Visited a maker of hygiene equipment who sells through distributors' catalogues to hospitals, clinics and schools. His customers wheel foggers around by hand and breathe the disinfectant. He wants a mobile robot that drives itself through wards and corridors at night and fills them with a dry disinfectant fog. Expect 120 a year.

What he needs:
- 16 L of usable liquid, hypochlorite or peroxide solution. Cleaners fill it and empty it into a bucket without tipping the machine.
- Fog output adjustable up to at least 2.5 L/h, leaving on all sides at least 1.1 m above the floor.
- 3.2 hours of work per charge at an average 230 W. His chargers suit 25.6 V packs.
- 0.7 m/s on the level, turning on the spot. Full, it must climb dry ramps of 1 in 12 and cross 10 mm door strips.
- At most 450 mm wide, 700 mm long and 1,450 mm high, and 65 kg empty, because it goes between beds and into vans.
- Staff will shove it: 150 N forward at about 900 mm height, and 70 N sideways at the fog outlet, without breakage.
- An emergency stop within the 600 to 1,700 mm height of ISO 13850, good for a 150 N slap.
- It must charge at his existing docking station. Sprung pins meet the robot 124 and 142 mm above the floor, on its centre line, at up to 29.2 V and 8 A. Two infrared transmitters sit 32 mm apart, 88 mm up. The robot may arrive 15 mm off to either side.
- A spill or a leaking tank must not reach the electronics.

He wants a build cost under 5,000 euros, and at most 40,000 euros in tooling.

He assembles and tests in house and has a general metal shop. Around him are foundries, plastics moulders of every kind, extruders, printing bureaus, rubber and foam converters, machinists, spring makers, platers, painters and electronics assemblers.

The designer's answer:

**Sixteen litres on a narrow track**

I start with the weight. At the limit the robot weighs 65 kg empty and 81 kg full. On 1 in 12 that needs 81 × 9.81 × 0.083 = 66 N, plus about 16 N of rolling drag. Two wheels of 170 mm must then give 3.5 N m each. Turning on the spot asks for two driven wheels on one axle in mid-length, with castors before and behind.

The tank could go low in the base, which would help stability. Between the electronics plate and the deck there is 175 mm, and behind the lidar's slot a plan of about 292 × 357 mm. That is 18 L gross, before walls and before the air space that fog needs, and the electronics would have to move up. Leaving them there and stretching the base by 160 mm, to the length limit, adds only 10 L gross. So the liquid goes above the deck. The battery, the heaviest bought unit at 6.7 kg, lies just above the axle. The price is a higher centre of gravity, and liquid over the boards.

The tank is 310 × 300 mm with notched corners for four posts. Its inside area is about 0.082 m², so 16 L stand 195 mm deep. A sump takes the mist unit, so that little liquid is left when the level switch trips.

The lidar looks out of a slot 40 mm high, 220 mm above the floor. On the head it would look over footrests and bed wheels. The slot runs 245 mm back along both sides, which gives a free view of about 270 degrees.

**Grip where the floor isn't flat**

Six wheels on a rigid frame won't all touch. At the foot of a 1 in 12 ramp the axle hangs 213 × 0.083 / 2 = 9 mm too high, and fixed drive wheels would spin. I therefore let each drive wheel slide on two 12 mm posts, with 16.5 mm of travel down and 19.5 mm up. Four swivel castors, bolted to the frame without springs, keep the scan plane steady. The tyre sits 45 mm outboard of the posts, so the springs' 96 N a wheel put 4.3 N m into the two bushes. I use long ball bushes (57 mm), which keep friction low under that moment.

The springs are long and soft: 101 mm free, 60 mm fitted, 1.18 N/mm, so 48 N each. With the wheels' own weight the two tyres carry about 262 N. A full robot of 72.5 kg, with what the sump keeps, needs 73 N on the ramp, a friction of 0.28. Stronger springs would grip better but take load off the castors, and the empty robot would rock more easily.

For drive I weigh gear motors against hub motors. Between the wheel carriers there is 170 mm, or 85 mm a side. An in-line gear motor of this torque is mostly longer, and would need a right-angle box. Hub motors rated at 6 N m come complete with bearings and encoder, and reach 0.80 m/s at 540 degrees a second. They have no friction brake, which I come back to below.

**Discs that follow the surface**

An ultrasonic module needs a thin, constant cover of liquid, yet the level moves by about 200 mm. Discs fixed to the tank floor would be drowned when it is full. A small side chamber would need a pump and a second level control, both in hypochlorite. I hang the six-disc module in a tray inside a foam float that runs 225 mm on two rods. I estimate 28 mm of cover over the discs; this is to be tested.

A fan in the fog's path would run wet. I put it under the tank, blowing up a standpipe and out of six ports above the liquid. A cup around the ports keeps waves out. The fog leaves by a 75 mm PVC column and four branches on the diagonals. The column is a greased push fit in its collar. Pulled out, it leaves a 70 mm opening 790 mm above the floor, a good height for pouring. A drain hose parks behind the cabinet with its spout above the liquid, and swings down into a bucket.

Under tank and fan lies a drip pan, drained by a pipe that ends below the chassis. The tank's leads cross the deck through one sealed gland. At the front, the back wall of the lidar slot stands 18.8 mm above the slot's ceiling, and two 4 mm scuppers lead a spill down the side walls.

**Materials, and where the tooling money goes**

Parts that touch liquid or fog are HDPE, PP, PVC, stainless 316, FKM, silicone or closed-cell foam. Hypochlorite rules out bare brass and aluminium there. It can pit 316 too, so the mist module must first be soaked in his strongest solution.

The tooling limit settles the big plastic pieces. Injection tools for a 350 mm cabinet and a tank would use it up. A tank welded from sheet has long seams that can leak. I choose rotational moulding for both, at 4 mm wall. It asks for generous radii (16 mm on the cabinet), which also wipe clean, and the openings are routed afterwards. The head has a screen seat, draft and many interfaces, so it gets the one injection tool, a plain two-plate one. The smaller face, hood and fan duct are printed in nylon powder.

Chassis, base shell and stand are welded from laser-cut, bent and sawn steel, which needs no tools of its own. The chassis floor is one 3 mm sheet, with ledges for the castors and a belly for the wheels. The shell is 1.2 mm, the deck 3 mm of S355. The stand is two 40 mm square tubes and a 30 mm middle post that takes the head's cables.

**Power and stopping**

The pack is 25.6 V and 32 Ah, 819 Wh. Two power relays in series feed wheels and mist. Each is held by its own latch, on its own stop channel, and both stop buttons have a contact in each channel. Releasing a button restarts nothing until reset. One stop is on the head's roof with its top at 1,068 mm. A second is at 193 mm on the rear panel, too low to count under ISO 13850.

**Building and mending**

The welded chassis gets castors, posts, carriers and springs, then the loaded electronics plate. The hub motors go in from below, and each comes out again by two screws and, with the rear panel off, a plug. Shell and deck follow, then the drip pan and the tank, fitted out on the bench. The battery slides in from behind. Cabinet, cover, stand, head and column close the job. To lift the cabinet off, the column, cover, front panel, hose holder and head come away; the stand stays.

**Against the sales note**

- Liquid: met as drawn, about 16.5 L between the switch and the top of the gauge, to be confirmed on the first moulding: 1% of extra shrinkage each way takes the 0.5 L to spare, and the mould must then be enlarged. Filling: met, through the 70 mm opening. Emptying: met, by gravity from 425 mm up, but slow through a 6 mm bore.
- Fog: the module is rated 3 L/h and a knob sets it; output and dryness at the branches are to be tested. Mouths at 1,294 mm, on four sides: met.
- Run time: not shown. 3.2 h × 230 W = 736 Wh is 90% of a new battery's 819 Wh, with no reserve for ageing; the usable share must be measured, and a larger pack found.
- Speed and turning: met, 0.80 m/s against 0.7. Ramp: met when dry, at 3.1 N m a wheel of the 6 rated. At its foot the springs, 9 mm longer, leave 220 N on the tyres: 73 / 220 = 0.33, where dry rubber grips at over 0.5.
- Door strips: to be tested. Lifting a 75 mm castor over 10 mm takes a push of 0.93 of its load, so I expect it to cross rolling but not from rest. If it stops against a strip marked on its map, and the way is free before and behind, the computer is to back it off 200 mm and take a run: at 1 m/s² that gives √(2 × 1 × 0.2) = 0.63 m/s at the strip. The software for this, and for finding its way through wards, has still to be added and tried; if the run fails, the castors must be larger.
- Size: met, 405 × 605 × 1,306 mm with the castors swung out, within 450 × 700 × 1,450. Mass: the budget is 50 kg, the sum of the pieces nearer 55, against 65 allowed; met on paper, to be weighed.
- 150 N forward: missed if the empty robot's wheels are held, since it tips first; with free wheels it rolls away. In the stand, 150 × 519 mm on two uprights gives about 14 MPa, and about 650 N on each rear stand screw. The deck's flexing is to be tested.
- 70 N at the outlet: missed when empty, since the robot tips first, and when full with the castors swung inward: 711 × 105 / 1,245 = 60 N. The column itself sees 3 MPa. The slender posts under the cover are to be tested.
- Stop height: met, 1,068 mm within 600 to 1,700. The 150 N slap on the plastic head: to be tested.
- Dock: the sizes are met, and the contacts are flat for 18.6 mm either side of centre, where 15 is asked; docking and charging are to be tested.
- Spills: the paths are there; to be tested with water.
- Cost and tooling: not costed; quotes for all pieces and tools must still be summed. Rotational moulding, bent sheet, bought hub motors and a single injection tool serve it.

Stability is the weak spot. Empty, at 539 N, it tips at 539 × 135 / 1,245 = 58 N sideways at the outlet, and sooner with the castors swung inward. The drive wheels' springs also help to lift the castors. With the wheels held, 539 × 0.22 - 262 × 0.183 = 71 N m keep the rear castors down, so about 77 N forward on the bridge starts to lift them. Backward it is 539 × 0.147 - 262 × 0.183 = 31 N m, or about 34 N. After a stop, shorted windings halt it on the level but let it creep on a ramp. Switched off, about 14 N pushes it away, so it must not be parked on a slope.

Before release the robot needs a wider and longer stance that doesn't swing inward, and low ballast, so that it stands both shoves with the wheels held; whether that fits within 450 × 700 mm and 65 kg must still be checked. The hub motors need spring-applied brakes that close at every stop and at switch-off, with a hand release so that staff can still wheel the robot away. None of these changes is in the model yet: it still has the narrow, short stance on swivel castors, no ballast and hub motors without brakes.

design.py (build123d, millimetres) builds the pieces and their assembly, and ends with product, the parts list, where each made piece names the folder of its shop programs. Its other words: bodies: what moves as one, the first standing still; joins: how the copies of a body hold; joints: a tree, each at 0 in the pose drawn; holds_by: the pair that keeps a setting, or hand, or load; stops: copies that meet at the end of a range; rolls: how it runs on the floor; springs: their two ends; cables: drawn only; order: each copy with the way it comes from, and how far; show: about six seconds of the product at work; comes_out: pulls right out; along: threaded on before the wire is fixed; carries: the load of its use; yearly: how many are made in a year; spec: the ratings, loads, sizes and flows of such a product; drives: what moves each axis; tools: tool points with their payload. Part 1 of 4:

FILE: design.py
"""Mist disinfection robot, 16 L. The nose points to -y; the origin is on the floor between the drive wheels."""
import math

from build123d import *


# ---- Base shell
BASE_W, BASE_L, BASE_R = 360, 540, 8
SHELL_T = 1.2
SEAM, DECK_GAP = 0.1, 1.2  # root gap of the shell's welds; play of the deck on each side, of which coats, bends and welding take 1 at most
SKIRT_Z, NOSE_Z, DECK_Z = 115, 357, 390
NOSE_L = 110
SLOT_Z, SLOT_H, SLOT_L = 220, 40, 245
DAM_H, SCUPPER_W = 20, 4  # the slot's back wall rises past its ceiling, and leads a spill round the electronics and down the side walls
RETURN_X = 150  # the walls wrap this far round the corners
SIDE_SCREW_YS, SIDE_SCREW_Z = (188, 218), 372
SHIM_L, SHIM_Y = 50, sum(SIDE_SCREW_YS) / 2
EYE_Z, PANE_W, PANE_H, PANE_T, PANE_LAP = 140, 82, 28, 1.5, 5  # window of the depth camera
FRONT_Y, BACK_Y = -BASE_L / 2, BASE_L / 2
STEP_Y, SLOT_Y = FRONT_Y + NOSE_L, FRONT_Y + SLOT_L
INSIDE_X, INSIDE_Y = BASE_W / 2 - SHELL_T, BASE_L / 2 - SHELL_T

# ---- Rear panel and dock plate
PANEL_T, PANEL_GAP = 2, 0.8
PANEL_Y = BACK_Y - PANEL_T
PANEL_SCREW_X, PANEL_SCREW_ZS = 125, (131, 371)
STOP_AT, SWITCH_AT, RESET_AT, SOCKET_AT = (75, 193), (0, 205), (-76, 197), (-112, 197)  # x, z
STOP_D, STOP_HEAD, STOP_RISE, STOP_TRAVEL = 22, 30, 39, 5  # IEC 60947-5-1 hole, 22.3
WELL_D, WELL_DEEP, WELL_R = 62, 30, 4  # fingers have 16 round the stop's head, which stays 2 short of the dock contacts, and stands 4 proud when latched
WELL_Y = BACK_Y - WELL_DEEP
RANGER_Z, RANGER_BODY, RANGER_RIM = 162, (20, 7, 12), 1.5  # it looks astern
SWITCH_W, SWITCH_H, SWITCH_RIM, SWITCH_DEEP = 60, 38, 4, 34
BUTTON_D, BUTTON_DEEP, BUTTON_TAB, BUTTON_TRAVEL = 16, 26, 7, 2.5
SOCKET_D, SOCKET_DEEP, SOCKET_CUP, SOCKET_PINS = 12, 6.5, 3.5, [(-2.7, 0), (2.7, 0)]
GRILLE_Z, GRILLE_PITCH, GRILLE_SLOTS, GRILLE_SLOT = 281, 6, 30, (10, 2)
DOCK_W, DOCK_H, DOCK_T, DOCK_R, DOCK_CHAMFER, DOCK_Z = 120, 85, 10, 5, 1, 112.5
DOCK_SCREWS = [(x, z) for x in (-50, 50) for z in (124, 146)]
CONTACT_W, CONTACT_H, CONTACT_T, CONTACT_SUNK, CONTACT_ZS, CONTACT_SCREW_X = 64, 11, 3, 2, (124, 142), 22
CONTACT_POCKET = CONTACT_W + 0.4, CONTACT_H + 0.4, 3.2
SPACER_D, SPACER_HOLE = 5, 5.1  # the contacts' screws clamp metal only
BEACON_D, BEACON_L, BEACON_HOLE, BEACON_X, BEACON_Z = 10, 15, 10.2, 16, 88

# ---- Chassis
PLATE_T, SHEET_T = 3, 2
FLOOR_X, BELLY_Y, BELLY_Z, LEDGE_Z = 172, 143, 45, 110
BELLY_WINDOW = (120, 220, 10)  # the way to the motors' leads
REAR_TAB_XS, REAR_TAB_TOP = (105, FLOOR_X), 142  # welded to the walls: the rear panel ties the deck to them
WALL_Y, WALL_TAB_YS, WALL_TAB_W = 266, (100, 190), 28
TRAY_Z, TRAY_YS = 209, (-258, 205)  # the electronics plate
TRAY_SCREWS = [(x, y) for x in (-157, 157) for y in (-170, -115, 115, 170)]
NOSE_SCREWS, NOSE_STANDOFF_D = [(x, -228) for x in (-78, 78)], 7.1
HAND_HOLE, HAND_HOLE_Y = (170, 58, 8), -207  # the way to lidar and depth camera
BEACON_NOTCH = (50, 16)  # the beacon eyes' leads come away with the rear panel
POST_AF, POST_THREAD = 13, 14
DECK_POSTS = [(x, y) for x in (-140, 140) for y in (0, 180)]
DECK_FLANGE, DECK_REAR_X = 30, 169
BELLY_TOP, LEDGE_TOP, TRAY_TOP, DECK_UNDER = BELLY_Z + PLATE_T, LEDGE_Z + PLATE_T, TRAY_Z + PLATE_T, DECK_Z - PLATE_T

# ---- Castors
CASTOR_X, CASTOR_Y = 135, 213
CASTOR_D, CASTOR_W, CASTOR_H, CASTOR_TRAIL, CASTOR_HUB, CASTOR_AXLE = 75, 25, 100, 30, 32, 8
CASTOR_PLATE, CASTOR_HOLES, CASTOR_HOLE, CASTOR_T = (67, 77), (51.5, 61.5), 8.2, 2.5
CASTOR_PAD_T = LEDGE_Z - CASTOR_H
CASTOR_RACE, CASTOR_RACE_H = 50, 9
CASTORS = [(s * CASTOR_X, t * CASTOR_Y) for t in (-1, 1) for s in (1, -1)]
CASTOR_BOLTS = [(x + s * CASTOR_HOLES[0] / 2, y + t * CASTOR_HOLES[1] / 2) for x, y in CASTORS for s in (-1, 1) for t in (-1, 1)]

# ---- Hub motors, 6.5 inch; sizes along the axle count outward from the middle of the tyre
WHEEL_D, WHEEL_W, WHEEL_X = 170, 45, 145
RIM_R, RIM_IN, RIM_ENDS, COVER_T = 68, 61, (-19, 21), 4
AXLE_D, AXLE_FLATS, AXLE_END, AXLE_BORE = 15, 12, -62, 8
BEARING_D, BEARING_W, BEARING_ZS = 32, 9, (-23, 8)  # 6002-2RS
STACK_R, STACK_ZS, YOKE_RS, TEETH, MAGNETS = 55, (-9, 11), (33, 39), 27, 30
COVER_SCREW_R, COVER_SCREWS = 64.5, 6
AXLE_Z = WHEEL_D / 2

# ---- Suspension
GUIDE_D, GUIDE_X, GUIDE_Y = 12, 100, 45
GUIDE_HOLE, SPIGOT_D, SPIGOT_L = 9, 8.9, 2.5  # reamed holes set the posts' spacing; the spigots' play lets them follow the carrier
CARRIER_W, CARRIER_L, CARRIER_H, CARRIER_SLOT, AXLE_SLOT = 30, 120, 60, 11.5, AXLE_D + 0.2
CAP_L, CAP_T, CAP_SCREW_Y, WELL_PLAY = 48, 8, 14, 3
BUSH_OD, BUSH_L, BUSH_LIP = 21, 57, 14  # LM12L: 5 N m a bush from the wheel's overhang and rated pull
BUFFER_D, BUFFER_BORE, BUFFER_H = 22, 11.5, 15
BUMP_POST_H, BUMP_POST_THREAD, BUMP_STOP_H, BUMP_STUD = 30, 20, 20, 18
SPRING_OD, SPRING_WIRE, SPRING_COILS, SPRING_FREE = 20, 1.8, 15, 101  # 48 N each as fitted, 31 at a ramp's foot: the wheels carry half of the empty robot, and 31 N m hold its nose down
SPRING_WASHER, CLIP_D, CLIP_GROOVE, CLIP_T, CLIP_Z = (24, 13, 2.5), 20, 10, 1.2, TRAY_Z - 4.5  # DIN 6799: the clips keep the springs when the plate is off
GUIDES = [(s * GUIDE_X, t * GUIDE_Y) for s in (1, -1) for t in (-1, 1)]
CARRIER_Z = AXLE_Z + AXLE_FLATS / 2 - CARRIER_SLOT
CARRIER_TOP = CARRIER_Z + CARRIER_H
CAP_Z = AXLE_Z - AXLE_FLATS / 2 - CAP_T
SPRING_Z, SPRING_TOP = CARRIER_TOP + SPRING_WASHER[2], CLIP_Z - SPRING_WASHER[2]
DROOP, BUMP = CARRIER_Z - BELLY_TOP - BUFFER_H, TRAY_Z - CARRIER_TOP - BUMP_POST_H - BUMP_STOP_H  # the foot of an 8 degree ramp takes 15

# ---- Battery and electronics
BATTERY_W, BATTERY_L, BATTERY_H, BATTERY_Y, BATTERY_PLAY, BATTERY_SOCKET = 140, 360, 84, -6, 1, (-45, 60)  # it slides out at the back
BAY_H, BAY_WINDOW, CLAMP_L, CLAMP_H, CLAMP_SCREW_X = 30, (100, 300, 10), 192, 24, 86
PAD_L, PAD_T, PAD_FITTED = 100, 8, 5.5
BATTERY_Z, CLAMP_Z = LEDGE_TOP + SHEET_T, LEDGE_TOP + BAY_H - CLAMP_H / 2
BAY_FRONT, BAY_BACK = (BATTERY_Y + s * (BATTERY_L / 2 + PAD_FITTED) for s in (-1, 1))
LIDAR_Y, LIDAR_BASE_D, LIDAR_BASE_H, LIDAR_HEAD_D, LIDAR_HEAD_H, LIDAR_HOLES = -213, 76, 13, 60, 26, 34
DEPTH_CAMERA, DEPTH_CAMERA_Y, DEPTH_SCREW_X, BRACKET_W, BRACKET_SCREW_Y = (76, 22, 24), -242, 20, 60, -253
DRIVER_AT, DRIVER_SIZE, DRIVER_HOLES = (0, 38), (150, 97, 31), (141, 60)
DRIVER_SOCKETS = {"left": (45, 40, 18), "right": (-45, 40, 18), "supply": (-20, 40, 16), "enable": (0, 40, 8), "bus": (20, 40, 12)}  # x, y, width
COMPUTER_AT, COMPUTER_SIZE, COMPUTER_HOLES = (66, 145), (122, 94, 42), (113, 60)
CONVERTER_SIZE, CONVERTER_HOLES = (58, 106, 28), 96
BUCK_AT, BOOST_AT = (70, 45), (-70, 45)  # both hang under the deck, and so does the mist board
IMU_AT, IMU_SIZE, IMU_HOLES = (-112, 3), (26, 44, 12), 36
POWER_BOARD_AT, POWER_BOARD_SIZE, POWER_BOARD_HOLES = (-66, 149), (124, 112), (114, 102)
MIST_BOARD_AT, MIST_BOARD_SIZE, MIST_BOARD_HOLES = (-50, 170), (56, 110), (46, 100)
POWER_PLUGS = {"battery": (-40, 46), "switch": (-20, 43), "charger": (36, 50), "dock": (56.5, 35), "stop": (52, 16), "reset": (44, -1),
               "signal": (34.25, 18), "logic": (14, 19), "enable": (52, -32), "driver": (-32, -47), "mist": (-9, -47), "roof stop": (55, -13)}
SWITCH_PEGS = [(-8, 3.2), (8, 3.2)]  # Mega-Fit header, four poles, with its latch toward the board's edge
MIST_PLUGS = {"supply": (20, 36), "converter": (20, 22), "fan": (20, 8), "level": (20, -4), "link": (20, -18), "knob": (20, -34)}
BOARD_T, BOARD_R, STANDOFF_H, STANDOFF_D = 1.6, 3, 10, 4.2
MOTOR_GROMMET, HEAD_GROMMET, GROMMET_LIP = (30, 24), (22, 18), 1.5  # hole, bore: the plugs pass, 20.6 and 17.2 across their corners
TRAY_GROMMETS = [(103, 76), (-103, 76)]
LIDAR_LEAD_D = 16

# ---- Cabinet
CAB_W, CAB_L, CAB_R, CAB_Y, CAB_Z, CAB_TOP = 350, 356, 16, 42, 392, 755
ROTO_T, LIMITER_D, LIMITER_HOLE = 4, 10, 10.5
CAB_MOUTH = (326, 332, 8)  # opening in the bottom
FILL_W, FILL_YS, FILL_R, CAB_HATCH = 190, (-76, 180), 30, 15  # the tank's neck; the cabinet's opening is so much wider all round
GAUGE_Z, GAUGE_SLOT, GAUGE_CENTRES, GAUGE_HOLE = 640, (130, 12), 150, 10.2
GAUGE_BLOCK, BACKING = 18, (70, 186, 3)
FASCIA_W, FASCIA_H, FASCIA_T, FASCIA_Z, FASCIA_HOLES = 140, 92, 2, 488, (126, 78)
KNOB_D, KNOB_H = 42, 20
FASCIA_OPENING, INSERT_D = (104, 60, 12), 4  # the knob's lead is plugged through it, once the cabinet is down
VENT_X, VENT_Z, VENT_PITCH, VENT_SLOTS, VENT_SLOT = 55, 459, 9, 5, (90, 5)
HOSE_SLOT_W, HOSE_SLOT_TOP = 24, 502
CAB_FRONT, CAB_BACK = CAB_Y - CAB_L / 2, CAB_Y + CAB_L / 2
FILL_Y, FILL_L = sum(FILL_YS) / 2, FILL_YS[1] - FILL_YS[0]

# ---- Tank and atomizer
TANK_W, TANK_L, TANK_Y, TANK_Z, TANK_ROOF, TANK_NOTCH, TANK_R = 310, 300, 50, 496, 737, 39, 10  # 16 L lie between the level switch and the top of the gauge
TANK_TOP, NECK_BLEND, NECK_DOME = CAB_TOP - 6.5, 3, 8  # the neck is moulded shut, and trimmed to its height from the tank's underside
SUMP_D, SUMP_H, SUMP_Y, SUMP_BLEND, SUMP_BAY = 176, 75, 5, 6, 38  # the bay takes the level switch
TANK_POSTS = [(s * 125, TANK_Y + t * 121) for s in (-1, 1) for t in (-1, 1)]
SHELF_W, SHELF_L, SHELF_Z = 290, 296, TANK_Z - PLATE_T
PIPE_D, PIPE_T, PIPE_Y, PIPE_TOP, PIPE_SPIGOT, PORT_D, PORT_DROP, PORTS = 50, 3, 140, 748, 10, 18, 13, 6
BAFFLE_T, BAFFLE_SPIGOT = 3, (PIPE_D - 2 * PIPE_T - 0.4, 3)
GUARD_D, GUARD_T, GUARD_Z, GUARD_H, GUARD_DRAIN = 75, 3, 700, 44, 4  # its lip stands 39 over the full level; the drives' 1 m/s2 raise a wave of 24
FAN_S, FAN_T, FAN_HOLES, FAN_BORE, FAN_HUB = 80, 38, 71.5, 76.4, 35
DUCT_H, DUCT_T, DUCT_PLAY, DUCT_STUD_X, DUCT_PILOT, DUCT_SEAL = 32, 3, 1.5, 48, (3.3, 16), (66, 55, 4)
LEAD_D, LEAD_Y, LEAD_SLOT, LEAD_SLOT_Z, LEAD_LIP = 6, 135, 10, TANK_ROOF + NECK_BLEND, 2  # the atomizer's lead lies in a slot of the neck's rim, 35 over the full level
COUPLING_D, COUPLING_L, COUPLING_THREAD, COUPLING_X, COUPLING_Y = 15, 42, (12, 8), 113, 18  # M12, IEC 61076-2-111; it lies on the tank's roof
COUPLING_BAY = (24, 110, 8)  # in the cabinet's opening, under the cover
NECK_X, LEAD_Z = (FILL_W + ROTO_T) / 2, TANK_ROOF + COUPLING_D / 2
LEVEL_AT, LEVEL_TRIP, LEVEL_THREAD = (-103, SUMP_Y), 67, 14  # it opens with 30 left over the discs
ROD_D, ROD_X, ROD_STUB, ROD_TOP, ROD_PILOT = 10, 66, 4, 738, (3.2, 16)
TIE_T, TIE_W, TIE_PLAY = 6, 10, 1
CUP_D, CUP_T, CUP_H, CUP_FLOOR_T, CUP_FLANGE_D, CUP_FLANGE_T, CUP_PORT_D, CUP_PORT_Z = 110, 2.7, 85, 4, 152, 10, 14, 14  # DIN 8077 pipe
FLOAT_D, FLOAT_T, FLOAT_LAYERS, FLOAT_ROD_HOLE, TRAY_ROD_HOLE = 158, 25, 2, 13, 12
ATOMIZER_D, ATOMIZER_H, DISC_D, DISC_R, DISCS, ATOMIZER_SCREW_R = 100, 30, 20, 32, 6, 40
DRAIN_D, DRAIN_DROP, BARB_D, BARB_L, BARB_BORE, HOSE_D, HOSE_BEND = 12, 12, 8, 20, 6, 12, 36
HOSE_Y, VALVE_AT, VALVE_D, VALVE_L, HOLDER_Z, HOLDER_SCREW_X = CAB_BACK + 6.5, (27, CAB_BACK + 10, 700), 16, 22, 650, 13  # the hose is parked with its spout above the liquid
GASKET_W, GASKET_T = 10, 10
SUMP_Z = TANK_Z - SUMP_H
CUP_Z = SUMP_Z + ROTO_T + 3.1  # the tray stands on the heads of three screws
FLOAT_RISE = ROD_TOP - CUP_Z - CUP_H
DUCT_Z = SHELF_Z - DUCT_H
PIPE_Z = SHELF_Z - PIPE_SPIGOT

# ---- Drip pan under tank, fittings and fan
PAN_W, PAN_L, PAN_H, PAN_T, PAN_R, PAN_BLEND, PAN_DRAFT = 320, 326, 12, 2, 12, 4, 5
PAN_BOSS, PAN_BLISTER, PAN_POST_HOLE = (25, 9), (10, 5), 19  # radius and height of the room over screw heads
DOWNPIPE_AT, DOWNPIPE_D, DOWNPIPE_T, DOWNPIPE_HOLE, DOWNPIPE_Z = (137, 112), 12, 1.5, 16, BELLY_Z - 5  # an overfill or a leak runs out on to the floor
ENTRY_AT, ENTRY_D, ENTRY_LEADS = (85, 125), 25, {"atomizer": (4, -3, LEAD_D), "fan": (-2, 5.5, 2.5), "level": (-6, 0.5, 3), "knob": (-3.5, -5, 3)}  # x, y, diameter

# ---- Tank cover and mist column
COVER_W, COVER_FRONT, COVER_BACK, COVER_SHEET, COVER_DROP, COVER_BEND = 270, -100, 226, 2.5, 22, 10
COLLAR_D, COLLAR_TOP_D, COLLAR_H, COLLAR_RIM, COLLAR_R = 125, 98, 32, 14, 4
COLLAR_NECK_D, COLLAR_NECK_H, COLLAR_SOCKET, COLLAR_SCREW_R, COLLAR_PILOT = 88, 16, 40, 53, 12
O_RING_ID, O_RING_CORD, O_RING_Z, GROOVE_W, GROOVE_D = 74, 3, 20, 4, 80.3  # 12% squeeze, with silicone grease: about 50 N to pull the column
KEY_D, KEY_HOLE, KEY_L, KEY_UP, KEY_NOTCH = 4, 3.95, 10, 1, 4.5  # the column drops on to a pin, with no branch over the ceiling camera
COLUMN_D, COLUMN_T = 75, 2.5  # EN 1452 pipe
COLUMN_LEAD_IN = (1.3, 3.6)  # 20 degrees
HUB_D, HUB_H, HUB_TOP, HUB_R, HUB_BORE, HUB_SOCKET, HUB_ROOF = 84, 70, 1280, 8, 56, 20, 6
BRANCH_D, BRANCH_T, BRANCH_L, BRANCH_RISE, BRANCH_Z, BRANCHES, BRANCH_TURN = 25, 2, 166, 15, 1243, 4, 45
COVER_TOP = CAB_TOP + COVER_SHEET
COLUMN_Z, HUB_Z = COVER_TOP + COLLAR_H - COLLAR_SOCKET, HUB_TOP - HUB_H
BRANCH_ROOT, BRANCH_SOCKET, HUB_SOCKET_R = HUB_BORE / 2 + 2, BRANCH_D + 0.1, COLUMN_D / 2 + 0.05  # sockets for solvent cement

# ---- Stand
UPRIGHT, MIDDLE_POST, TUBE_T, TUBE_R = 40, 30, 1.5, 4
STAND_X, STAND_Y, BRIDGE_TOP, BRIDGE_H, BRIDGE_R = 158, 248, 915, 38, 22
BRIDGE_NOTCH = (24, 10, 4)  # under the screen, where the head's cable is guided up
GUSSET_R, GUSSET_LAP, GUSSET_TIP, GUSSET_GAP = 40, 10, 2, 0.5  # the uprights sweep forward into the base's sides
SOLE_T, SOLE_SCREW_XS, SOLE_SCREW_YS, WAY_D = 6, (-128, -30, 30, 128), (-14, 6), 22
STAND_Z, BRIDGE_Z, BRIDGE_W = DECK_Z + SOLE_T, BRIDGE_TOP - BRIDGE_H, 2 * STAND_X + UPRIGHT

# ---- Head; y and z count from the middle of the bridge's top
HEAD_W, HEAD_H, HEAD_FRONT, HEAD_BACK, HEAD_HEEL, HEAD_R = 204, 120, -88, 76, 10, 6
FACE_LEAN, SCREEN_LEAN, FACE_DEEP = 10, 25, 20
HEAD_DRAFT = 1  # the floor lies level, so the roof has the draft of both
HEAD_T, FACE_T, FACE_LIP, HEAD_SCREW_X, FACE_SCREW_X, FACE_SCREW_Y = 3, 2, 6, 70, 60, -54
HEAD_PLATE = (170, 40, 4)
SCREEN_GLASS, SCREEN_BODY = (186, 106, 1.5), (170, 94, 8)  # 7 inch, 154 x 86 active
LENS_D, LENS_T, LENS_SUNK, LENS_X, LENS_UP, LAMP_DEEP = 38, 1.5, 1, 46, 75, 6.5
HOOD, HOOD_H, HOOD_Y, HOOD_T, HOOD_SCREW, CEILING_LENS_D, CEILING_HOLES = 58, 55, -16, 2, 22, 14, 26
CEILING_CAMERA_Z = HOOD_H - 17
HOOD_PANE = 48
ROOF_STOP_AT, ROOF_STOP_HOLE = (-70, -16), BUTTON_D + 0.2  # IEC 60947-5-1 hole, 16.2
ROOF_STOP_RISE, ROOF_STOP_COLLAR = 32, (40, 14)  # ISO 13850: a red mushroom on a yellow collar, high enough to be seen over the hood
ROOF_STOP_THREAD, ROOF_STOP_DEEP, ROOF_STOP_SOCKET = 12, 24, (12.5, 6.4, 7)  # JST XA, four poles
STOP_LEAD_X = -6.5  # its lead rises beside the head cable
START_AT = (-70, 46)  # in the floor, under the screen's corner
SPEAKER_D, SPEAKER_Y = 36, 46

M3, M4, M5, M6, M8 = 3.4, 4.5, 5.5, 6.6, 9  # clearance holes, ISO 273 medium
WIDE = 1  # more, where a screw joins bent or welded pieces
SUNK_D = 6.8  # for an M3 head of ISO 10642
CLINCH = {4: (5.4, 7.9, 2), 5: (6.4, 8.7, 2), 6: (8.7, 11, 4)}  # shank, body, height
WELD_NUT = 10.5, 14, 6.5  # pilot, across flats, height: M8 of DIN 929
ON = Align.CENTER, Align.CENTER, Align.MIN
UNDER = Align.CENTER, Align.CENTER, Align.MAX


def grid(size, at=(0, 0)):
    return [(at[0] + s * size[0] / 2, at[1] + t * size[1] / 2) for s in (-1, 1) for t in (-1, 1)]


def ring(radius, count, start=0, at=(0, 0)):
    turns = [math.radians(start + 360 * k / count) for k in range(count)]
    return [(at[0] + radius * math.cos(a), at[1] + radius * math.sin(a)) for a in turns]


def pair(x, y):
    return [(-x, y), (x, y)]


def back_plane(x=0, z=0, y=BACK_Y):
    return Plane((x, y, z), (-1, 0, 0), (0, 1, 0))


def front_plane(x=0, z=0, y=FRONT_Y):
    return Plane((x, y, z), (1, 0, 0), (0, -1, 0))


def rounded(points):
    """A closed outline through (u, v) or (u, v, corner radius)."""
    with BuildSketch(mode=Mode.PRIVATE) as outline:
        with BuildLine():
            Polyline(*[p[:2] for p in points], close=True)
        make_face()
        for u, v, radius in (p for p in points if len(p) == 3):
            fillet(outline.vertices().sort_by_distance((u, v, 0))[0], radius)
    face = outline.face()
    return face if face.normal_at().Z > 0 else -face


def folded(points, thick, radius):
    """Section of a sheet with square bends: its face runs through the points, and the metal lies to their left."""
    ways = [(Vector(b) - Vector(a)).normalized() for a, b in zip(points, points[1:])]
    lefts = [Vector(-w.Y, w.X) * thick for w in ways]
    near, far = [points[0]], [tuple(Vector(points[0]) + lefts[0])[:2]]
    for point, a, b, p, q in zip(points[1:], ways, ways[1:], lefts, lefts[1:]):
        turns_left = a.cross(b).Z > 0
        near.append((*point, radius + thick * turns_left))
        far.append((*tuple(Vector(point) + p + q)[:2], radius + thick * (not turns_left)))
    return rounded([*near, points[-1], tuple(Vector(points[-1]) + lefts[-1])[:2], *far[::-1]])


def holes(places, diameter, plane=Plane.XY):
    """Round holes through all that lies along the plane's normal, as a body to subtract."""
    with BuildPart(mode=Mode.PRIVATE) as pins:
        with BuildSketch(plane):
            with Locations(*places):
                Circle(diameter / 2)
        extrude(amount=BASE_L, both=True)
    return pins.part


def turned(profile):
    """A body of revolution about z from (radius, z) or (radius, z, corner radius)."""
    with BuildPart(mode=Mode.PRIVATE) as body:
        with BuildSketch(Plane.XZ):
            add(rounded(profile))
        revolve(axis=Axis.Z)
    return body.part


def tube(outside, inside, length):
    with BuildPart(mode=Mode.PRIVATE) as body:
        Cylinder(outside / 2, length, align=ON)
        Hole(inside / 2)
    return body.part


# ======== Chassis
CONVERTER_STUDS = [(x, y + s * CONVERTER_HOLES / 2) for x, y in (BUCK_AT, BOOST_AT) for s in (-1, 1)]
IMU_SCREWS = [(IMU_AT[0], IMU_AT[1] + s * IMU_HOLES / 2) for s in (-1, 1)]
UNIT_SCREWS = grid(DRIVER_HOLES, DRIVER_AT) + grid(COMPUTER_HOLES, COMPUTER_AT)
MIST_BOARD_SCREWS, CLAMP_SCREWS = grid(MIST_BOARD_HOLES[::-1], MIST_BOARD_AT), pair(CLAMP_SCREW_X, CLAMP_Z)
BRACKET_SCREWS = pair(DEPTH_SCREW_X, BRACKET_SCREW_Y)
LIDAR_SCREWS = grid((LIDAR_HOLES, LIDAR_HOLES), (0, LIDAR_Y))
SOLE_SCREWS = [(x, STAND_Y + y) for x in SOLE_SCREW_XS for y in SOLE_SCREW_YS]
PANEL_SCREWS = [p for z in PANEL_SCREW_ZS for p in pair(PANEL_SCREW_X, z)]
FAN_SCREWS, DUCT_STUDS = grid((FAN_HOLES, FAN_HOLES), (0, PIPE_Y)), pair(DUCT_STUD_X, PIPE_Y)


def make_chassis_floor():
    """Two ledges for the castors, and a belly between them for the wheels. z = 0 is the belly's underside."""
    ledge, top, inner = LEDGE_Z - BELLY_Z, REAR_TAB_TOP - BELLY_Z, PANEL_Y - 2 * PLATE_T
    section = [(-inner, ledge), (-BELLY_Y, ledge), (-BELLY_Y, 0), (BELLY_Y, 0), (BELLY_Y, ledge), (PANEL_Y, ledge), (PANEL_Y, top)]
    well_x, notch_x = GUIDE_X + CARRIER_W / 2 + 2, WHEEL_X + AXLE_END - WELL_PLAY
    with BuildPart() as floor:
        with BuildSketch(Plane.YZ):
            add(folded(section, PLATE_T, PLATE_T))
        extrude(amount=FLOOR_X, both=True)
        with BuildSketch():  # only two tabs stand up at the back
            with Locations((0, inner + 10)):
                Rectangle(BASE_W, 20)
                with Locations(*pair(sum(REAR_TAB_XS) / 2, 0)):
                    Rectangle(REAR_TAB_XS[1] - REAR_TAB_XS[0], 20, mode=Mode.SUBTRACT)
            with Locations(*pair(well_x + WHEEL_W, 0)):  # wheels and axle caps go in from below
                RectangleRounded(2 * WHEEL_W, WHEEL_D + 2 * WELL_PLAY, 6)
            with Locations(*pair(notch_x + WHEEL_W, 0)):
                RectangleRounded(2 * WHEEL_W, CAP_L + 2 * WELL_PLAY, 6)
            RectangleRounded(*BELLY_WINDOW)
            with Locations((0, inner)):
                RectangleRounded(BEACON_NOTCH[0], 2 * BEACON_NOTCH[1], 6)
            with Locations((0, HAND_HOLE_Y)):
                RectangleRounded(*HAND_HOLE)
        extrude(amount=top, mode=Mode.SUBTRACT)
        for places, d in ((GUIDES, GUIDE_HOLE), (CASTOR_BOLTS, WELD_NUT[0] + 0.3), (BRACKET_SCREWS, M4), ([DOWNPIPE_AT], DOWNPIPE_HOLE)):
            add(holes(places, d), mode=Mode.SUBTRACT)
        add(holes(pair(PANEL_SCREW_X, PANEL_SCREW_ZS[0] - BELLY_Z), CLINCH[4][0], Plane.XZ), mode=Mode.SUBTRACT)
    return floor.part


def make_chassis_wall():
    """x = 0 is the face that is welded to the floor, z = 0 the belly's underside."""
    ledge, top = LEDGE_Z - BELLY_Z, TRAY_Z - BELLY_Z
    shoulder, tail = top - 2 * SHEET_T, REAR_TAB_TOP - BELLY_Z
    with BuildPart() as wall:
        with BuildSketch(Plane.YZ):
            add(rounded([(-WALL_Y, ledge), (-BELLY_Y, ledge, 3), (-BELLY_Y, 0, 6), (BELLY_Y, 0, 6), (BELLY_Y, ledge, 3), (WALL_Y, ledge), (WALL_Y, tail), (WALL_TAB_YS[1] + 10, shoulder), (-WALL_TAB_YS[1] - 10, shoulder), (-WALL_Y, tail)]))
        extrude(amount=SHEET_T)
        with BuildSketch(Plane.XZ.offset(WALL_TAB_YS[0]), Plane.XZ.offset(-WALL_TAB_YS[1])):
            add(folded([(SHEET_T, shoulder - 10), (SHEET_T, top), (SHEET_T - WALL_TAB_W, top)], SHEET_T, SHEET_T))
        extrude(amount=WALL_TAB_YS[1] - WALL_TAB_YS[0])
        add(holes([(x - FLOOR_X, y) for x, y in TRAY_SCREWS if x > 0], CLINCH[5][0]), mode=Mode.SUBTRACT)
    return wall.part


def make_electronics_plate():
    with BuildPart() as plate:
        with BuildSketch():
            with Locations((0, sum(TRAY_YS) / 2)):
                RectangleRounded(2 * FLOOR_X, TRAY_YS[1] - TRAY_YS[0], 10)
            with Locations((0, -88)):  # windows to save weight
                RectangleRounded(260, 50, 10, mode=Mode.SUBTRACT)
            with Locations(*pair(102, -170)):
                RectangleRounded(70, 84, 10, mode=Mode.SUBTRACT)
        extrude(amount=PLATE_T)
        for places, d in ((GUIDES, GUIDE_HOLE), (DECK_POSTS, M6), (TRAY_SCREWS + NOSE_SCREWS, M5 + WIDE), (LIDAR_SCREWS, M3), (UNIT_SCREWS, CLINCH[4][0]), (IMU_SCREWS, 3),
                          (grid(POWER_BOARD_HOLES, POWER_BOARD_AT), STANDOFF_D), (TRAY_GROMMETS, MOTOR_GROMMET[0]), ([(0, LIDAR_Y)], LIDAR_LEAD_D), ([DOWNPIPE_AT], DOWNPIPE_HOLE)):
            add(holes(places, d), mode=Mode.SUBTRACT)
    return plate.part


def make_deck():
    """z = 0 is its top."""
    half, front, back = INSIDE_X - DECK_GAP, STEP_Y + SHELL_T + DECK_GAP, PANEL_Y - 2 * PLATE_T
    with BuildPart() as deck:
        with BuildSketch(Plane.XZ.offset(-back)):
            add(folded([(half, -DECK_FLANGE), (half, 0), (-half, 0), (-half, -DECK_FLANGE)], PLATE_T, PLATE_T))
        extrude(amount=back - front)
        with BuildSketch(Plane.YZ):
            add(folded([(PANEL_Y, -DECK_FLANGE), (PANEL_Y, 0), (back - 10, 0)], PLATE_T, PLATE_T))
        extrude(amount=DECK_REAR_X, both=True)
        for places, d in ((DECK_POSTS + TANK_POSTS, M6), (SOLE_SCREWS, CLINCH[6][0]), ([(0, STAND_Y)], HEAD_GROMMET[0]), ([ENTRY_AT], ENTRY_D + 0.4),
                          (CONVERTER_STUDS, 4), (MIST_BOARD_SCREWS, STANDOFF_D), ([DOWNPIPE_AT], DOWNPIPE_HOLE)):
            add(holes(places, d), mode=Mode.SUBTRACT)
        add(holes([(y, SIDE_SCREW_Z - DECK_Z) for y in SIDE_SCREW_YS], CLINCH[5][0], Plane.YZ), mode=Mode.SUBTRACT)
        add(holes(pair(PANEL_SCREW_X, PANEL_SCREW_ZS[1] - DECK_Z), CLINCH[4][0], Plane.XZ), mode=Mode.SUBTRACT)
    return deck.part


def make_side_shim():
    """It drops over the loose side screws once the deck is in, so that they don't draw the wall across the gap. y = 0 is the deck's top."""
    with BuildPart() as shim:
        with BuildSketch():
            RectangleRounded(SHIM_L, DECK_FLANGE, 2, align=(Align.CENTER, Align.MAX))
            with Locations(*[(y - SHIM_Y, SIDE_SCREW_Z - DECK_Z - DECK_FLANGE / 2) for y in SIDE_SCREW_YS]):
                SlotCenterToCenter(DECK_FLANGE, M5, rotation=90, mode=Mode.SUBTRACT)
        extrude(amount=DECK_GAP)
    return shim.part


def hexagon_post(length):
    with BuildPart() as post:
        with BuildSketch():
            RegularPolygon(POST_AF / 2, 6, major_radius=False)
        extrude(amount=length)
        with Locations(Plane.XY.offset(length), -Plane.XY):
            Hole(3, POST_THREAD + 4)
    return post.part


def make_deck_post():
    return hexagon_post(DECK_UNDER - TRAY_TOP)


def make_shelf_post():
    return hexagon_post(SHELF_Z - DECK_Z)


def make_cabinet_post():
    return hexagon_post(CAB_TOP - ROTO_T - TANK_Z)


def make_castor_pad():
    with BuildPart() as pad:
        with BuildSketch():
            RectangleRounded(*CASTOR_PLATE, 6)
            Circle(CASTOR_RACE / 2 - 5, mode=Mode.SUBTRACT)
        extrude(amount=CASTOR_PAD_T)
        add(holes(grid(CASTOR_HOLES), M8), mode=Mode.SUBTRACT)
    return pad.part


def make_battery_tray():
    """A channel that bridges the ledges, with a stop in front and two ears for the clamp. z = 0 is its underside."""
    x, start, end = BATTERY_W / 2 + BATTERY_PLAY + SHEET_T, BAY_FRONT + 2 * SHEET_T, BAY_BACK - 8 * SHEET_T
    with BuildPart() as tray:
        with BuildSketch(Plane.XZ.offset(-end)):
            add(folded([(-x, BAY_H), (-x, 0), (x, 0), (x, BAY_H)], SHEET_T, SHEET_T))
        extrude(amount=end - start)
        with BuildSketch(Plane.YZ):
            add(folded([(BAY_FRONT - SHEET_T, BAY_H), (BAY_FRONT - SHEET_T, 0), (start + 10, 0)], SHEET_T, SHEET_T))
        extrude(amount=PAD_L / 2 + 5, both=True)
        with BuildSketch(Plane.XY.offset(BAY_H - CLAMP_H)):
            add(folded([(x, end - 10), (x, BAY_BACK - SHEET_T), (CLAMP_L / 2, BAY_BACK - SHEET_T)], SHEET_T, SHEET_T))
            mirror(about=Plane.YZ)
        extrude(amount=CLAMP_H)
        with BuildSketch():
            with Locations((0, (start + end) / 2)):
                RectangleRounded(*BAY_WINDOW)
        extrude(amount=SHEET_T, mode=Mode.SUBTRACT)
        add(holes(pair(CLAMP_SCREW_X, CLAMP_Z - LEDGE_TOP), CLINCH[5][0], Plane.XZ), mode=Mode.SUBTRACT)
    return tray.part


def make_battery_pad():
    with BuildPart() as pad:
        with BuildSketch():
            RectangleRounded(PAD_L, CLAMP_H, 3)
        extrude(amount=PAD_T)
    return pad.part


def make_battery_clamp():
    """Its two screws squeeze the battery between the pads."""
    with BuildPart() as clamp:
        with BuildSketch():
            RectangleRounded(CLAMP_L, CLAMP_H, 3)
            with Locations(*pair(CLAMP_SCREW_X, 0)):
                Circle((M5 + WIDE) / 2, mode=Mode.SUBTRACT)
        extrude(amount=PLATE_T)
    return clamp.part


def make_camera_bracket():
    """y = 0 is the camera's back, z = 0 the ledge."""
    eye, screw = EYE_Z - LEDGE_TOP, BRACKET_SCREW_Y - DEPTH_CAMERA_Y
    with BuildPart() as bracket:
        with BuildSketch(Plane.YZ):
            add(folded([(screw - 8, 0), (SHEET_T, 0), (SHEET_T, eye + 12)], SHEET_T, SHEET_T))
        extrude(amount=BRACKET_W / 2, both=True)
        add(holes(pair(DEPTH_SCREW_X, screw), CLINCH[4][0]), mode=Mode.SUBTRACT)
        add(holes(pair(DEPTH_SCREW_X, eye), M3, Plane.XZ), mode=Mode.SUBTRACT)
        add(holes([(0, eye)], 14, Plane.XZ), mode=Mode.SUBTRACT)
    return bracket.part


# ======== Suspension
def make_wheel_carrier():
    with BuildPart() as carrier:
        Box(CARRIER_W, CARRIER_L, CARRIER_H, align=ON)
        with Locations(Plane.XY.offset(CARRIER_H)):
            with Locations((0, -GUIDE_Y), (0, GUIDE_Y)):
                CounterBoreHole(BUSH_LIP / 2, BUSH_OD / 2, BUSH_L)  # H7; the spring's washer keeps the bush on the lip
            Hole(3, POST_THREAD + 2)
        chamfer(carrier.edges().filter_by(GeomType.CIRCLE).filter_by(lambda e: e.radius == BUSH_OD / 2).group_by(Axis.Z)[-1], 0.5)
        with Locations(-Plane.XY):
            with Locations((0, -CAP_SCREW_Y), (0, CAP_SCREW_Y)):
                Hole(3, POST_THREAD + 4)
        Box(CARRIER_W, AXLE_SLOT, CARRIER_SLOT, align=ON, mode=Mode.SUBTRACT)  # the axle's flat bears on the slot's floor
    return carrier.part


def make_axle_cap():
    with BuildPart() as cap:
        with BuildSketch():
            RectangleRounded(CARRIER_W, CAP_L, 4)
            with Locations((0, -CAP_SCREW_Y), (0, CAP_SCREW_Y)):
                Circle(M6 / 2, mode=Mode.SUBTRACT)
        extrude(amount=CAP_T)
    return cap.part


def make_guide_post():
    """z = 0 is its lower shoulder."""
    length, r, spigot = TRAY_Z - BELLY_TOP, GUIDE_D / 2, SPIGOT_D / 2
    end = [(0, -SPIGOT_L), (spigot - 0.5, -SPIGOT_L), (spigot, 0.5 - SPIGOT_L), (spigot, 0), (r - 0.5, 0), (r, 0.5)]
    with BuildPart() as post:
        add(turned(end + [(u, length - z) for u, z in end[::-1]]))
        with Locations((0, 0, CLIP_Z - BELLY_TOP)):
            add(tube(CLIP_D, CLIP_GROOVE, CLIP_T + 0.05), mode=Mode.SUBTRACT)
        with Locations(Plane.XY.offset(length + SPIGOT_L), -Plane.XY.offset(-SPIGOT_L)):
            Hole(3, POST_THREAD)
    return post.part


def make_droop_buffer():
    return tube(BUFFER_D, BUFFER_BORE, BUFFER_H)


def make_spring():
    return tube(SPRING_OD, SPRING_OD - 2 * SPRING_WIRE, SPRING_TOP - SPRING_Z)


def make_guide_bush():
    r, bore = BUSH_OD / 2, GUIDE_D / 2 + 0.02
    end = [(bore, 0.6), (r - 1.8, 0.6), (r - 1.8, 0), (r - 0.4, 0), (r, 0.4), (r, 5.5), (r - 0.5, 5.5), (r - 0.5, 6.8), (r, 6.8)]
    return turned(end + [(u, BUSH_L - z) for u, z in end[::-1]])


def make_spring_clip():
    with BuildPart() as clip:
        add(tube(CLIP_D, CLIP_GROOVE, CLIP_T))
        Box(CLIP_D, 8.7, CLIP_T, align=(Align.MIN, Align.CENTER, Align.MIN), mode=Mode.SUBTRACT)
    return clip.part


def make_bump_post():
    with BuildPart() as post:
        with BuildSketch():
            RegularPolygon(5, 6, major_radius=False)
        extrude(amount=BUMP_POST_H)
        Cylinder(3, 10, align=UNDER)
        with Locations((0, 0, BUMP_POST_H)):
            Hole(3, BUMP_POST_THREAD)
    return post.part


def make_bump_stop():
    return turned([(0, -BUMP_STUD), (3, -BUMP_STUD), (3, 0), (10, 0), (10, BUMP_STOP_H, 2), (0, BUMP_STOP_H)])


# ======== Hub motor
def make_motor_axle():
    shoulder = GUIDE_X + CARRIER_W / 2 - WHEEL_X
    inner, outer = BEARING_ZS[0] + BEARING_W, BEARING_ZS[1]
    r, end = AXLE_D / 2, outer + BEARING_W
    with BuildPart() as axle:
        add(turned([(AXLE_BORE / 2, AXLE_END), (r - 0.5, AXLE_END), (r, AXLE_END + 0.5), (r, inner), (r + 2, inner), (r + 2, outer), (r, outer), (r, end), (0, end), (0, -6), (AXLE_BORE / 2, -6)]))
        with Locations(*[(0, s * (AXLE_FLATS / 2 + 2), AXLE_END) for s in (-1, 1)]):
            Box(AXLE_D, 4, shoulder - AXLE_END, align=ON, mode=Mode.SUBTRACT)
        with Locations(Location((0, 0, -10), (0, 90, 0))):  # the lead's way to the windings
            Cylinder(3, AXLE_D, align=ON, mode=Mode.SUBTRACT)
    return axle.part


def make_motor_stator():
    with BuildPart() as stator:
        with BuildSketch(Plane.XY.offset(STACK_ZS[0])):
            Circle(STACK_R)
            with PolarLocations(0, TEETH, 180 / TEETH):
                Polygon((YOKE_RS[1], -2.4), (STACK_R - 2.5, -4), (STACK_R - 2, -1), (STACK_R + 1, -1), (STACK_R + 1, 1), (STACK_R - 2, 1), (STACK_R - 2.5, 4), (YOKE_RS[1], 2.4), align=None, mode=Mode.SUBTRACT)
            Circle(YOKE_RS[0], mode=Mode.SUBTRACT)
        extrude(amount=STACK_ZS[1] - STACK_ZS[0])
        with BuildSketch(Plane.XY.offset(-2)):  # spider
            Circle(YOKE_RS[0])
            Circle(AXLE_D / 2 + 2, mode=Mode.SUBTRACT)
            with PolarLocations(22, 6):
                Circle(6, mode=Mode.SUBTRACT)
        extrude(amount=6)
    return stator.part


def make_motor_winding():
    middle, stack = sum(STACK_ZS) / 2, STACK_ZS[1] - STACK_ZS[0]
    with BuildPart() as coil:
        with BuildSketch(Plane.YZ.offset(YOKE_RS[1] + 1)):
            with Locations((0, middle)):
                Rectangle(8.8, stack + 7)
                Rectangle(4.4, stack, mode=Mode.SUBTRACT)
        extrude(amount=STACK_R - YOKE_RS[1] - 4.5)
    with BuildPart() as winding:
        with PolarLocations(0, TEETH):
            add(coil.part)
        with Locations((0, 0, STACK_ZS[0] - 3)):  # star point and links between the coils
            add(tube(2 * YOKE_RS[1] + 4, 2 * YOKE_RS[1] - 2, 2))
    return winding.part


def make_motor_sensor_board():
    """Three Hall sensors on their board."""
    with BuildPart() as board:
        with BuildSketch(Plane.XY.offset(STACK_ZS[0] - 3.5)):
            SlotArc(CenterArc((0, 0), 46, 50, 80), 14)
        extrude(amount=-1.6)
        with Locations((0, 0, STACK_ZS[0] - 5.1)):
            with PolarLocations(48, 3, 65, 75):
                Box(3, 4, 1.5, align=UNDER)
    return board.part


def make_motor_hub():
    low, high = RIM_ENDS
    seat, end = BEARING_ZS[1], BEARING_ZS[1] + BEARING_W
    with BuildPart() as hub:
        add(turned([(0, end + 2), (13.5, end + 2), (13.5, end), (BEARING_D / 2, end), (BEARING_D / 2, seat), (20, seat), (20, end + 0.5), (RIM_IN, end + 0.5), (RIM_IN, low), (RIM_R, low), (RIM_R, high), (24, high), (22, high + 1), (0, high + 1)]))
        with Locations((0, 0, end + 0.5)):
            with PolarLocations(28, 6):
                Box(17, 2.5, 4, align=UNDER)
        with Locations(-Plane.XY.offset(low)):
            with PolarLocations(COVER_SCREW_R, COVER_SCREWS):
                Hole(1.5, 9)
    return hub.part


def make_motor_magnets():
    with BuildPart() as magnets:
        with BuildSketch(Plane.XY.offset(STACK_ZS[0] - 1)):
            Circle(RIM_IN)
            Circle(RIM_IN - 2.5, mode=Mode.SUBTRACT)
            with PolarLocations(STACK_R + 0.5, MAGNETS):
                Rectangle(3.5, 10.5, align=(Align.MIN, Align.CENTER))
        extrude(amount=STACK_ZS[1] - STACK_ZS[0] + 2)
    return magnets.part


def make_motor_cover():
    low, seat = RIM_ENDS[0] - COVER_T, BEARING_ZS[0] + BEARING_W
    with BuildPart() as cover:
        add(turned([(13, low - 5), (18, low - 5), (20, low), (RIM_R, low), (RIM_R, RIM_ENDS[0]), (RIM_IN, RIM_ENDS[0]), (RIM_IN, RIM_ENDS[0] + 2), (RIM_IN - 3, RIM_ENDS[0] + 2),
                    (RIM_IN - 3, low + 3), (20, low + 3), (20, seat), (BEARING_D / 2, seat), (BEARING_D / 2, low), (13, low)]))
        add(holes(ring(COVER_SCREW_R, COVER_SCREWS), M3), mode=Mode.SUBTRACT)
    return cover.part


def make_motor_seal():
    return turned([(AXLE_D / 2 + 0.3, 0), (9.5, 0), (9.5, 3.5), (11.5, 3.5), (11.5, 0), (13, 0), (13, 5), (AXLE_D / 2 + 0.3, 5), (AXLE_D / 2 - 0.6, 2), (AXLE_D / 2 - 0.6, 1)])  # the lip is drawn free


def make_bearing_inner():
    return tube(20.4, AXLE_D, BEARING_W)


def make_bearing_outer():
    return tube(BEARING_D, 20.5, BEARING_W)


def make_tyre():
    r, half = WHEEL_D / 2, WHEEL_W / 2
    grooves = [p for z in (-7, 7) for p in ((r, z - 1.5), (r - 2, z - 1), (r - 2, z + 1), (r, z + 1.5))]
    return turned([(RIM_R, -half), (r, -half, 8), *grooves, (r, half, 8), (RIM_R, half)])


# ======== Castor; z = 0 is the top of its plate, and the wheel trails at -x
CASTOR_AXLE_PLANE = Plane((-CASTOR_TRAIL, 0, CASTOR_D / 2 - CASTOR_H), (1, 0, 0), (0, 1, 0))


def make_castor_plate():
    crown = CASTOR_T + CASTOR_RACE_H + CASTOR_T + 0.2
    with BuildPart() as plate:
        with BuildSketch():
            RectangleRounded(*CASTOR_PLATE[::-1], 6)
            with GridLocations(*CASTOR_HOLES[::-1], 2, 2):
                Circle(CASTOR_HOLE / 2, mode=Mode.SUBTRACT)
        extrude(amount=-CASTOR_T)
        add(turned([(0, -CASTOR_T), (18, -CASTOR_T), (23, -6.55), (5, -6.55), (5, -crown), (7.4, -crown), (4.8, -crown - 2.4), (0, -crown - 2.4)]))  # upper race and king pin
    return plate.part

def make_castor_fork():
    top, leg = -CASTOR_T - CASTOR_RACE_H, CASTOR_HUB / 2 + CASTOR_T
    with BuildPart() as fork:
        with BuildSketch(Plane.YZ):
            add(folded([(leg, -CASTOR_H), (leg, top), (-leg, top), (-leg, -CASTOR_H)], CASTOR_T, 1.5 * CASTOR_T))
        extrude(amount=CASTOR_D, both=True)
        with BuildSketch(Plane.XZ):
            with Locations((-CASTOR_TRAIL, CASTOR_D / 2 - CASTOR_H)):
                Circle(1.3 * CASTOR_AXLE)
            with Locations((0, top - CASTOR_RACE_H / 2)):
                Rectangle(CASTOR_RACE, CASTOR_RACE_H)
            make_hull()
        extrude(amount=CASTOR_D, both=True, mode=Mode.INTERSECT)
        with Locations((0, 0, top)):  # lower race
            Cone(CASTOR_RACE / 2, 23, CASTOR_RACE_H / 2, align=ON)
            Cylinder(5.1, 2 * CASTOR_RACE_H, mode=Mode.SUBTRACT)
        with Locations(CASTOR_AXLE_PLANE):
            Cylinder(CASTOR_AXLE / 2, 2 * leg + 1.6 * CASTOR_AXLE)
        with BuildSketch(CASTOR_AXLE_PLANE.offset(leg), CASTOR_AXLE_PLANE.offset(-leg - 5.2)):  # bolt head and nut
            RegularPolygon(6.4, 6, major_radius=False)
        extrude(amount=5.2)
    return fork.part


def make_castor_wheel():
    r, half, hub = CASTOR_D / 2, CASTOR_W / 2, CASTOR_HUB / 2 - 0.2
    side = [(CASTOR_AXLE / 2 + 0.1, hub), (9.2, hub), (9.2, 5), (24.75, 5), (24.75, half - 0.75), (28.5, half - 0.75), (28.5, half), (r, half, 4)]
    with BuildPart() as wheel:
        with Locations(CASTOR_AXLE_PLANE):
            add(turned(side + [(p[0], -p[1], *p[2:]) for p in side[::-1]]))
    return wheel.part


# ======== Shell; z = 0 is the skirt's edge
def shell_wall(side, front_end):
    """One side of the base with both its corners; it runs across the front as far as front_end."""
    x = BASE_W / 2
    plan = [(side * front_end, FRONT_Y), (side * x, FRONT_Y), (side * x, BACK_Y), (side * RETURN_X, BACK_Y)]
    with BuildPart() as wall:
        with BuildSketch():
            add(folded(plan[::side], SHELL_T, BASE_R - SHELL_T))
        extrude(amount=DECK_Z - SKIRT_Z)
        with BuildSketch(Plane.YZ):
            with Locations((FRONT_Y, SLOT_Z - SKIRT_Z)):
                Rectangle(SLOT_L, SLOT_H, align=Align.MIN)
            with Locations((FRONT_Y, NOSE_Z - SKIRT_Z)):
                Rectangle(NOSE_L, DECK_Z - NOSE_Z, align=Align.MIN)
        extrude(amount=BASE_W, both=True, mode=Mode.SUBTRACT)
        add(holes([(y, SIDE_SCREW_Z - SKIRT_Z) for y in SIDE_SCREW_YS], M5 + WIDE, Plane.YZ), mode=Mode.SUBTRACT)
        if front_end < 0:
            with BuildSketch(front_plane(0, EYE_Z - SKIRT_Z)):
                RectangleRounded(PANE_W - 2 * PANE_LAP, PANE_H - 2 * PANE_LAP, 2)
            extrude(amount=-SHELL_T, mode=Mode.SUBTRACT)
    return wall.part


def make_left_wall():
    return shell_wall(1, SEAM - RETURN_X)


def make_right_wall():
    return shell_wall(-1, RETURN_X)


def shell_infill(section):
    """A level panel of the shell, trimmed to the inside of the walls."""
    with BuildPart() as panel:
        with BuildSketch(Plane.YZ):
            add(section)
        extrude(amount=BASE_W, both=True)
        with BuildSketch():
            RectangleRounded(2 * (INSIDE_X - SEAM), 2 * (INSIDE_Y - SEAM), BASE_R - SHELL_T - SEAM)
        extrude(amount=BASE_L, both=True, mode=Mode.INTERSECT)
    return panel.part


def make_slot_floor():
    """z = 0 is its top."""
    with BuildPart() as floor:
        add(shell_infill(folded([(SLOT_Y, SLOT_H + DAM_H), (SLOT_Y, 0), (FRONT_Y, 0)], SHELL_T, SHELL_T)))
        with BuildSketch(Plane.XZ.offset(-SLOT_Y)):  # scuppers, level with the ceiling's top
            with Locations(*pair(INSIDE_X, SLOT_H + SHELL_T)):
                RectangleRounded(2 * SCUPPER_W, DAM_H, 1, align=(Align.CENTER, Align.MIN))
        extrude(amount=-SHELL_T, mode=Mode.SUBTRACT)
        add(holes([(0, LIDAR_Y)], LIDAR_BASE_D + 3), mode=Mode.SUBTRACT)
        add(holes(NOSE_SCREWS, NOSE_STANDOFF_D), mode=Mode.SUBTRACT)
    return floor.part


def make_slot_ceiling():
    return shell_infill(rounded([(FRONT_Y, 0), (SLOT_Y - SEAM, 0), (SLOT_Y - SEAM, SHELL_T), (FRONT_Y, SHELL_T)]))


def make_nose_top():
    """z = 0 is its top."""
    return shell_infill(folded([(STEP_Y, DECK_Z - NOSE_Z), (STEP_Y, 0), (FRONT_Y, 0)], SHELL_T, SHELL_T))


def flat(outline, thick):
    with BuildPart() as plate:
        with BuildSketch():
            add(outline)
        extrude(amount=thick)
    return plate.part


def make_camera_pane():
    return flat(RectangleRounded(PANE_W, PANE_H, 3), PANE_T)


def make_rear_panel():
    """As seen from behind; z = 0 is its outer face, y the height above the floor."""
    with BuildPart() as panel:
        with BuildSketch():
            with Locations((0, (SKIRT_Z + DECK_Z) / 2)):
                RectangleRounded(2 * (RETURN_X - PANEL_GAP), DECK_Z - SKIRT_Z, 1)
            with Locations((0, SKIRT_Z)):  # room for the contacts' nuts
                RectangleRounded(CONTACT_W, 2 * (CONTACT_ZS[1] + 8 - SKIRT_Z), 4, mode=Mode.SUBTRACT)
            for places, d in ((PANEL_SCREWS, M4 + WIDE), (DOCK_SCREWS, M4)):
                with Locations(*places):
                    Circle(d / 2, mode=Mode.SUBTRACT)
            for (x, z), d in ((STOP_AT, WELL_D + 2 * (SHELL_T + SEAM)), (RESET_AT, BUTTON_D + 0.2), (SOCKET_AT, SOCKET_D + 0.2)):
                with Locations((-x, z)):
                    Circle(d / 2, mode=Mode.SUBTRACT)
            with Locations(SWITCH_AT):
                Rectangle(SWITCH_W - 2 * SWITCH_RIM + 0.2, SWITCH_H - 2 * SWITCH_RIM + 0.2, mode=Mode.SUBTRACT)
            with Locations((0, RANGER_Z)):
                Rectangle(RANGER_BODY[0] + 0.2, RANGER_BODY[1] + 0.2, mode=Mode.SUBTRACT)
            with Locations((0, GRILLE_Z)):
                with GridLocations(GRILLE_PITCH, 0, GRILLE_SLOTS, 1):
                    SlotOverall(*GRILLE_SLOT, rotation=90, mode=Mode.SUBTRACT)
        extrude(amount=-PANEL_T)
    return panel.part


def make_stop_well():
    """z = 0 is the face that the stop's collar lies on."""
    r, hole = WELL_D / 2, (STOP_D + 0.3) / 2
    return turned([(hole, 0), (r, 0, WELL_R), (r, WELL_DEEP), (r + SHELL_T, WELL_DEEP), (r + SHELL_T, -SHELL_T, WELL_R + SHELL_T), (hole, -SHELL_T)])


CONTACT_SCREWS = [p for z in CONTACT_ZS for p in pair(CONTACT_SCREW_X, z)]


def make_dock_plate():
    with BuildPart() as plate:
        with BuildSketch():
            RectangleRounded(DOCK_W, DOCK_H, DOCK_R)
        extrude(amount=DOCK_T)
        chamfer(plate.edges().group_by(Axis.Z)[-1], DOCK_CHAMFER)
        with BuildSketch(Plane.XY.offset(DOCK_T)):
            with Locations(*[(0, z - DOCK_Z) for z in CONTACT_ZS]):
                RectangleRounded(*CONTACT_POCKET)
        extrude(amount=-CONTACT_SUNK, mode=Mode.SUBTRACT)
        for places, d in ((CONTACT_SCREWS, SPACER_HOLE), (DOCK_SCREWS, 4), (pair(BEACON_X, BEACON_Z), BEACON_HOLE)):
            add(holes([(x, z - DOCK_Z) for x, z in places], d), mode=Mode.SUBTRACT)
    return plate.part


def make_dock_contact():
    with BuildPart() as contact:
        with BuildSketch():
            RectangleRounded(CONTACT_W, CONTACT_H, 3)
        extrude(amount=CONTACT_T)
        with Locations(*[(x, y, CONTACT_T) for x, y in pair(CONTACT_SCREW_X, 0)]):
            CounterSinkHole(M3 / 2, SUNK_D / 2, counter_sink_angle=90)
    return contact.part


# ======== Cabinet and tank
def cabinet_body(inset=0):
    """The cabinet's mould, or with an inset the room inside; z = 0 is its bottom."""
    with BuildPart(mode=Mode.PRIVATE) as body:
        with Locations((0, CAB_Y, inset)):
            Box(CAB_W - 2 * inset, CAB_L - 2 * inset, CAB_TOP - CAB_Z - 2 * inset, align=ON)
        fillet(body.edges(), CAB_R - inset)
    return body.part


def fill_opening(grow=0):
    with BuildSketch(mode=Mode.PRIVATE) as opening:
        with Locations((0, FILL_Y)):
            RectangleRounded(FILL_W + 2 * grow, FILL_L + 2 * grow, FILL_R + grow)
    return opening.sketch


def hatch_outline():
    """The cabinet's opening round the tank's neck, with a bay over the atomizer's plug."""
    with BuildSketch(mode=Mode.PRIVATE) as hatch:
        add(fill_opening(CAB_HATCH))
        with Locations((COUPLING_X, COUPLING_Y)):
            RectangleRounded(*COUPLING_BAY)
    return hatch.sketch


VENTS = [(s * VENT_X + (k - (VENT_SLOTS - 1) / 2) * VENT_PITCH, VENT_Z - CAB_Z) for s in (-1, 1) for k in range(VENT_SLOTS)]
FASCIA_SCREWS = grid(FASCIA_HOLES, (0, FASCIA_Z))
HOLDER_SCREW = (VALVE_AT[0] + HOLDER_SCREW_X, HOLDER_Z)
PILOT = 2.3  # for 2.9 tapping screws


def hose_slot():
    """It is open at the foot, so that the cabinet lifts off over the hose; y = 0 is the cabinet's bottom."""
    return rounded([(-HOSE_SLOT_W / 2, -8, 4), (HOSE_SLOT_W / 2, -8, 4), (HOSE_SLOT_W / 2, HOSE_SLOT_TOP - CAB_Z, 8), (-HOSE_SLOT_W / 2, HOSE_SLOT_TOP - CAB_Z, 8)])


def make_cabinet():
    """It lifts off once cover and fascia are away, and the head, which has two screws under the bridge and two plugs."""
    with BuildPart() as cabinet:
        add(cabinet_body())
        add(cabinet_body(ROTO_T), mode=Mode.SUBTRACT)
        with BuildSketch():
            with Locations((0, CAB_Y)):
                RectangleRounded(*CAB_MOUTH)
        extrude(amount=2 * ROTO_T, mode=Mode.SUBTRACT)
        with BuildSketch(Plane.XY.offset(CAB_TOP - CAB_Z)):
            add(hatch_outline())
            with Locations(*TANK_POSTS):
                Circle(LIMITER_HOLE / 2)
        extrude(amount=-2 * ROTO_T, mode=Mode.SUBTRACT)
        with BuildSketch(front_plane(0, -CAB_Z, CAB_FRONT)):
            with Locations((0, GAUGE_Z)):
                SlotOverall(*GAUGE_SLOT, rotation=90)
            with Locations((0, FASCIA_Z)):
                RectangleRounded(*FASCIA_OPENING)
            with Locations(*FASCIA_SCREWS):
                Circle(INSERT_D / 2)
        extrude(amount=-2 * ROTO_T, mode=Mode.SUBTRACT)
        with BuildSketch(back_plane(y=CAB_BACK)):
            with Locations(*VENTS):
                SlotOverall(*VENT_SLOT, rotation=90)
            add(hose_slot())
            with Locations((-HOLDER_SCREW[0], HOLDER_Z - CAB_Z)):
                Circle(PILOT / 2)
        extrude(amount=-CAB_R, mode=Mode.SUBTRACT)
    return cabinet.part


def make_gauge_backing():
    """The dark ground of the sight tube, which keeps it against the tank."""
    with BuildPart() as backing:
        with BuildSketch():
            RectangleRounded(*BACKING)
            with GridLocations(0, GAUGE_CENTRES, 1, 2):
                Rectangle(GAUGE_BLOCK + 0.6, GAUGE_BLOCK + 0.6, mode=Mode.SUBTRACT)
        extrude(amount=PANE_T)
    return backing.part
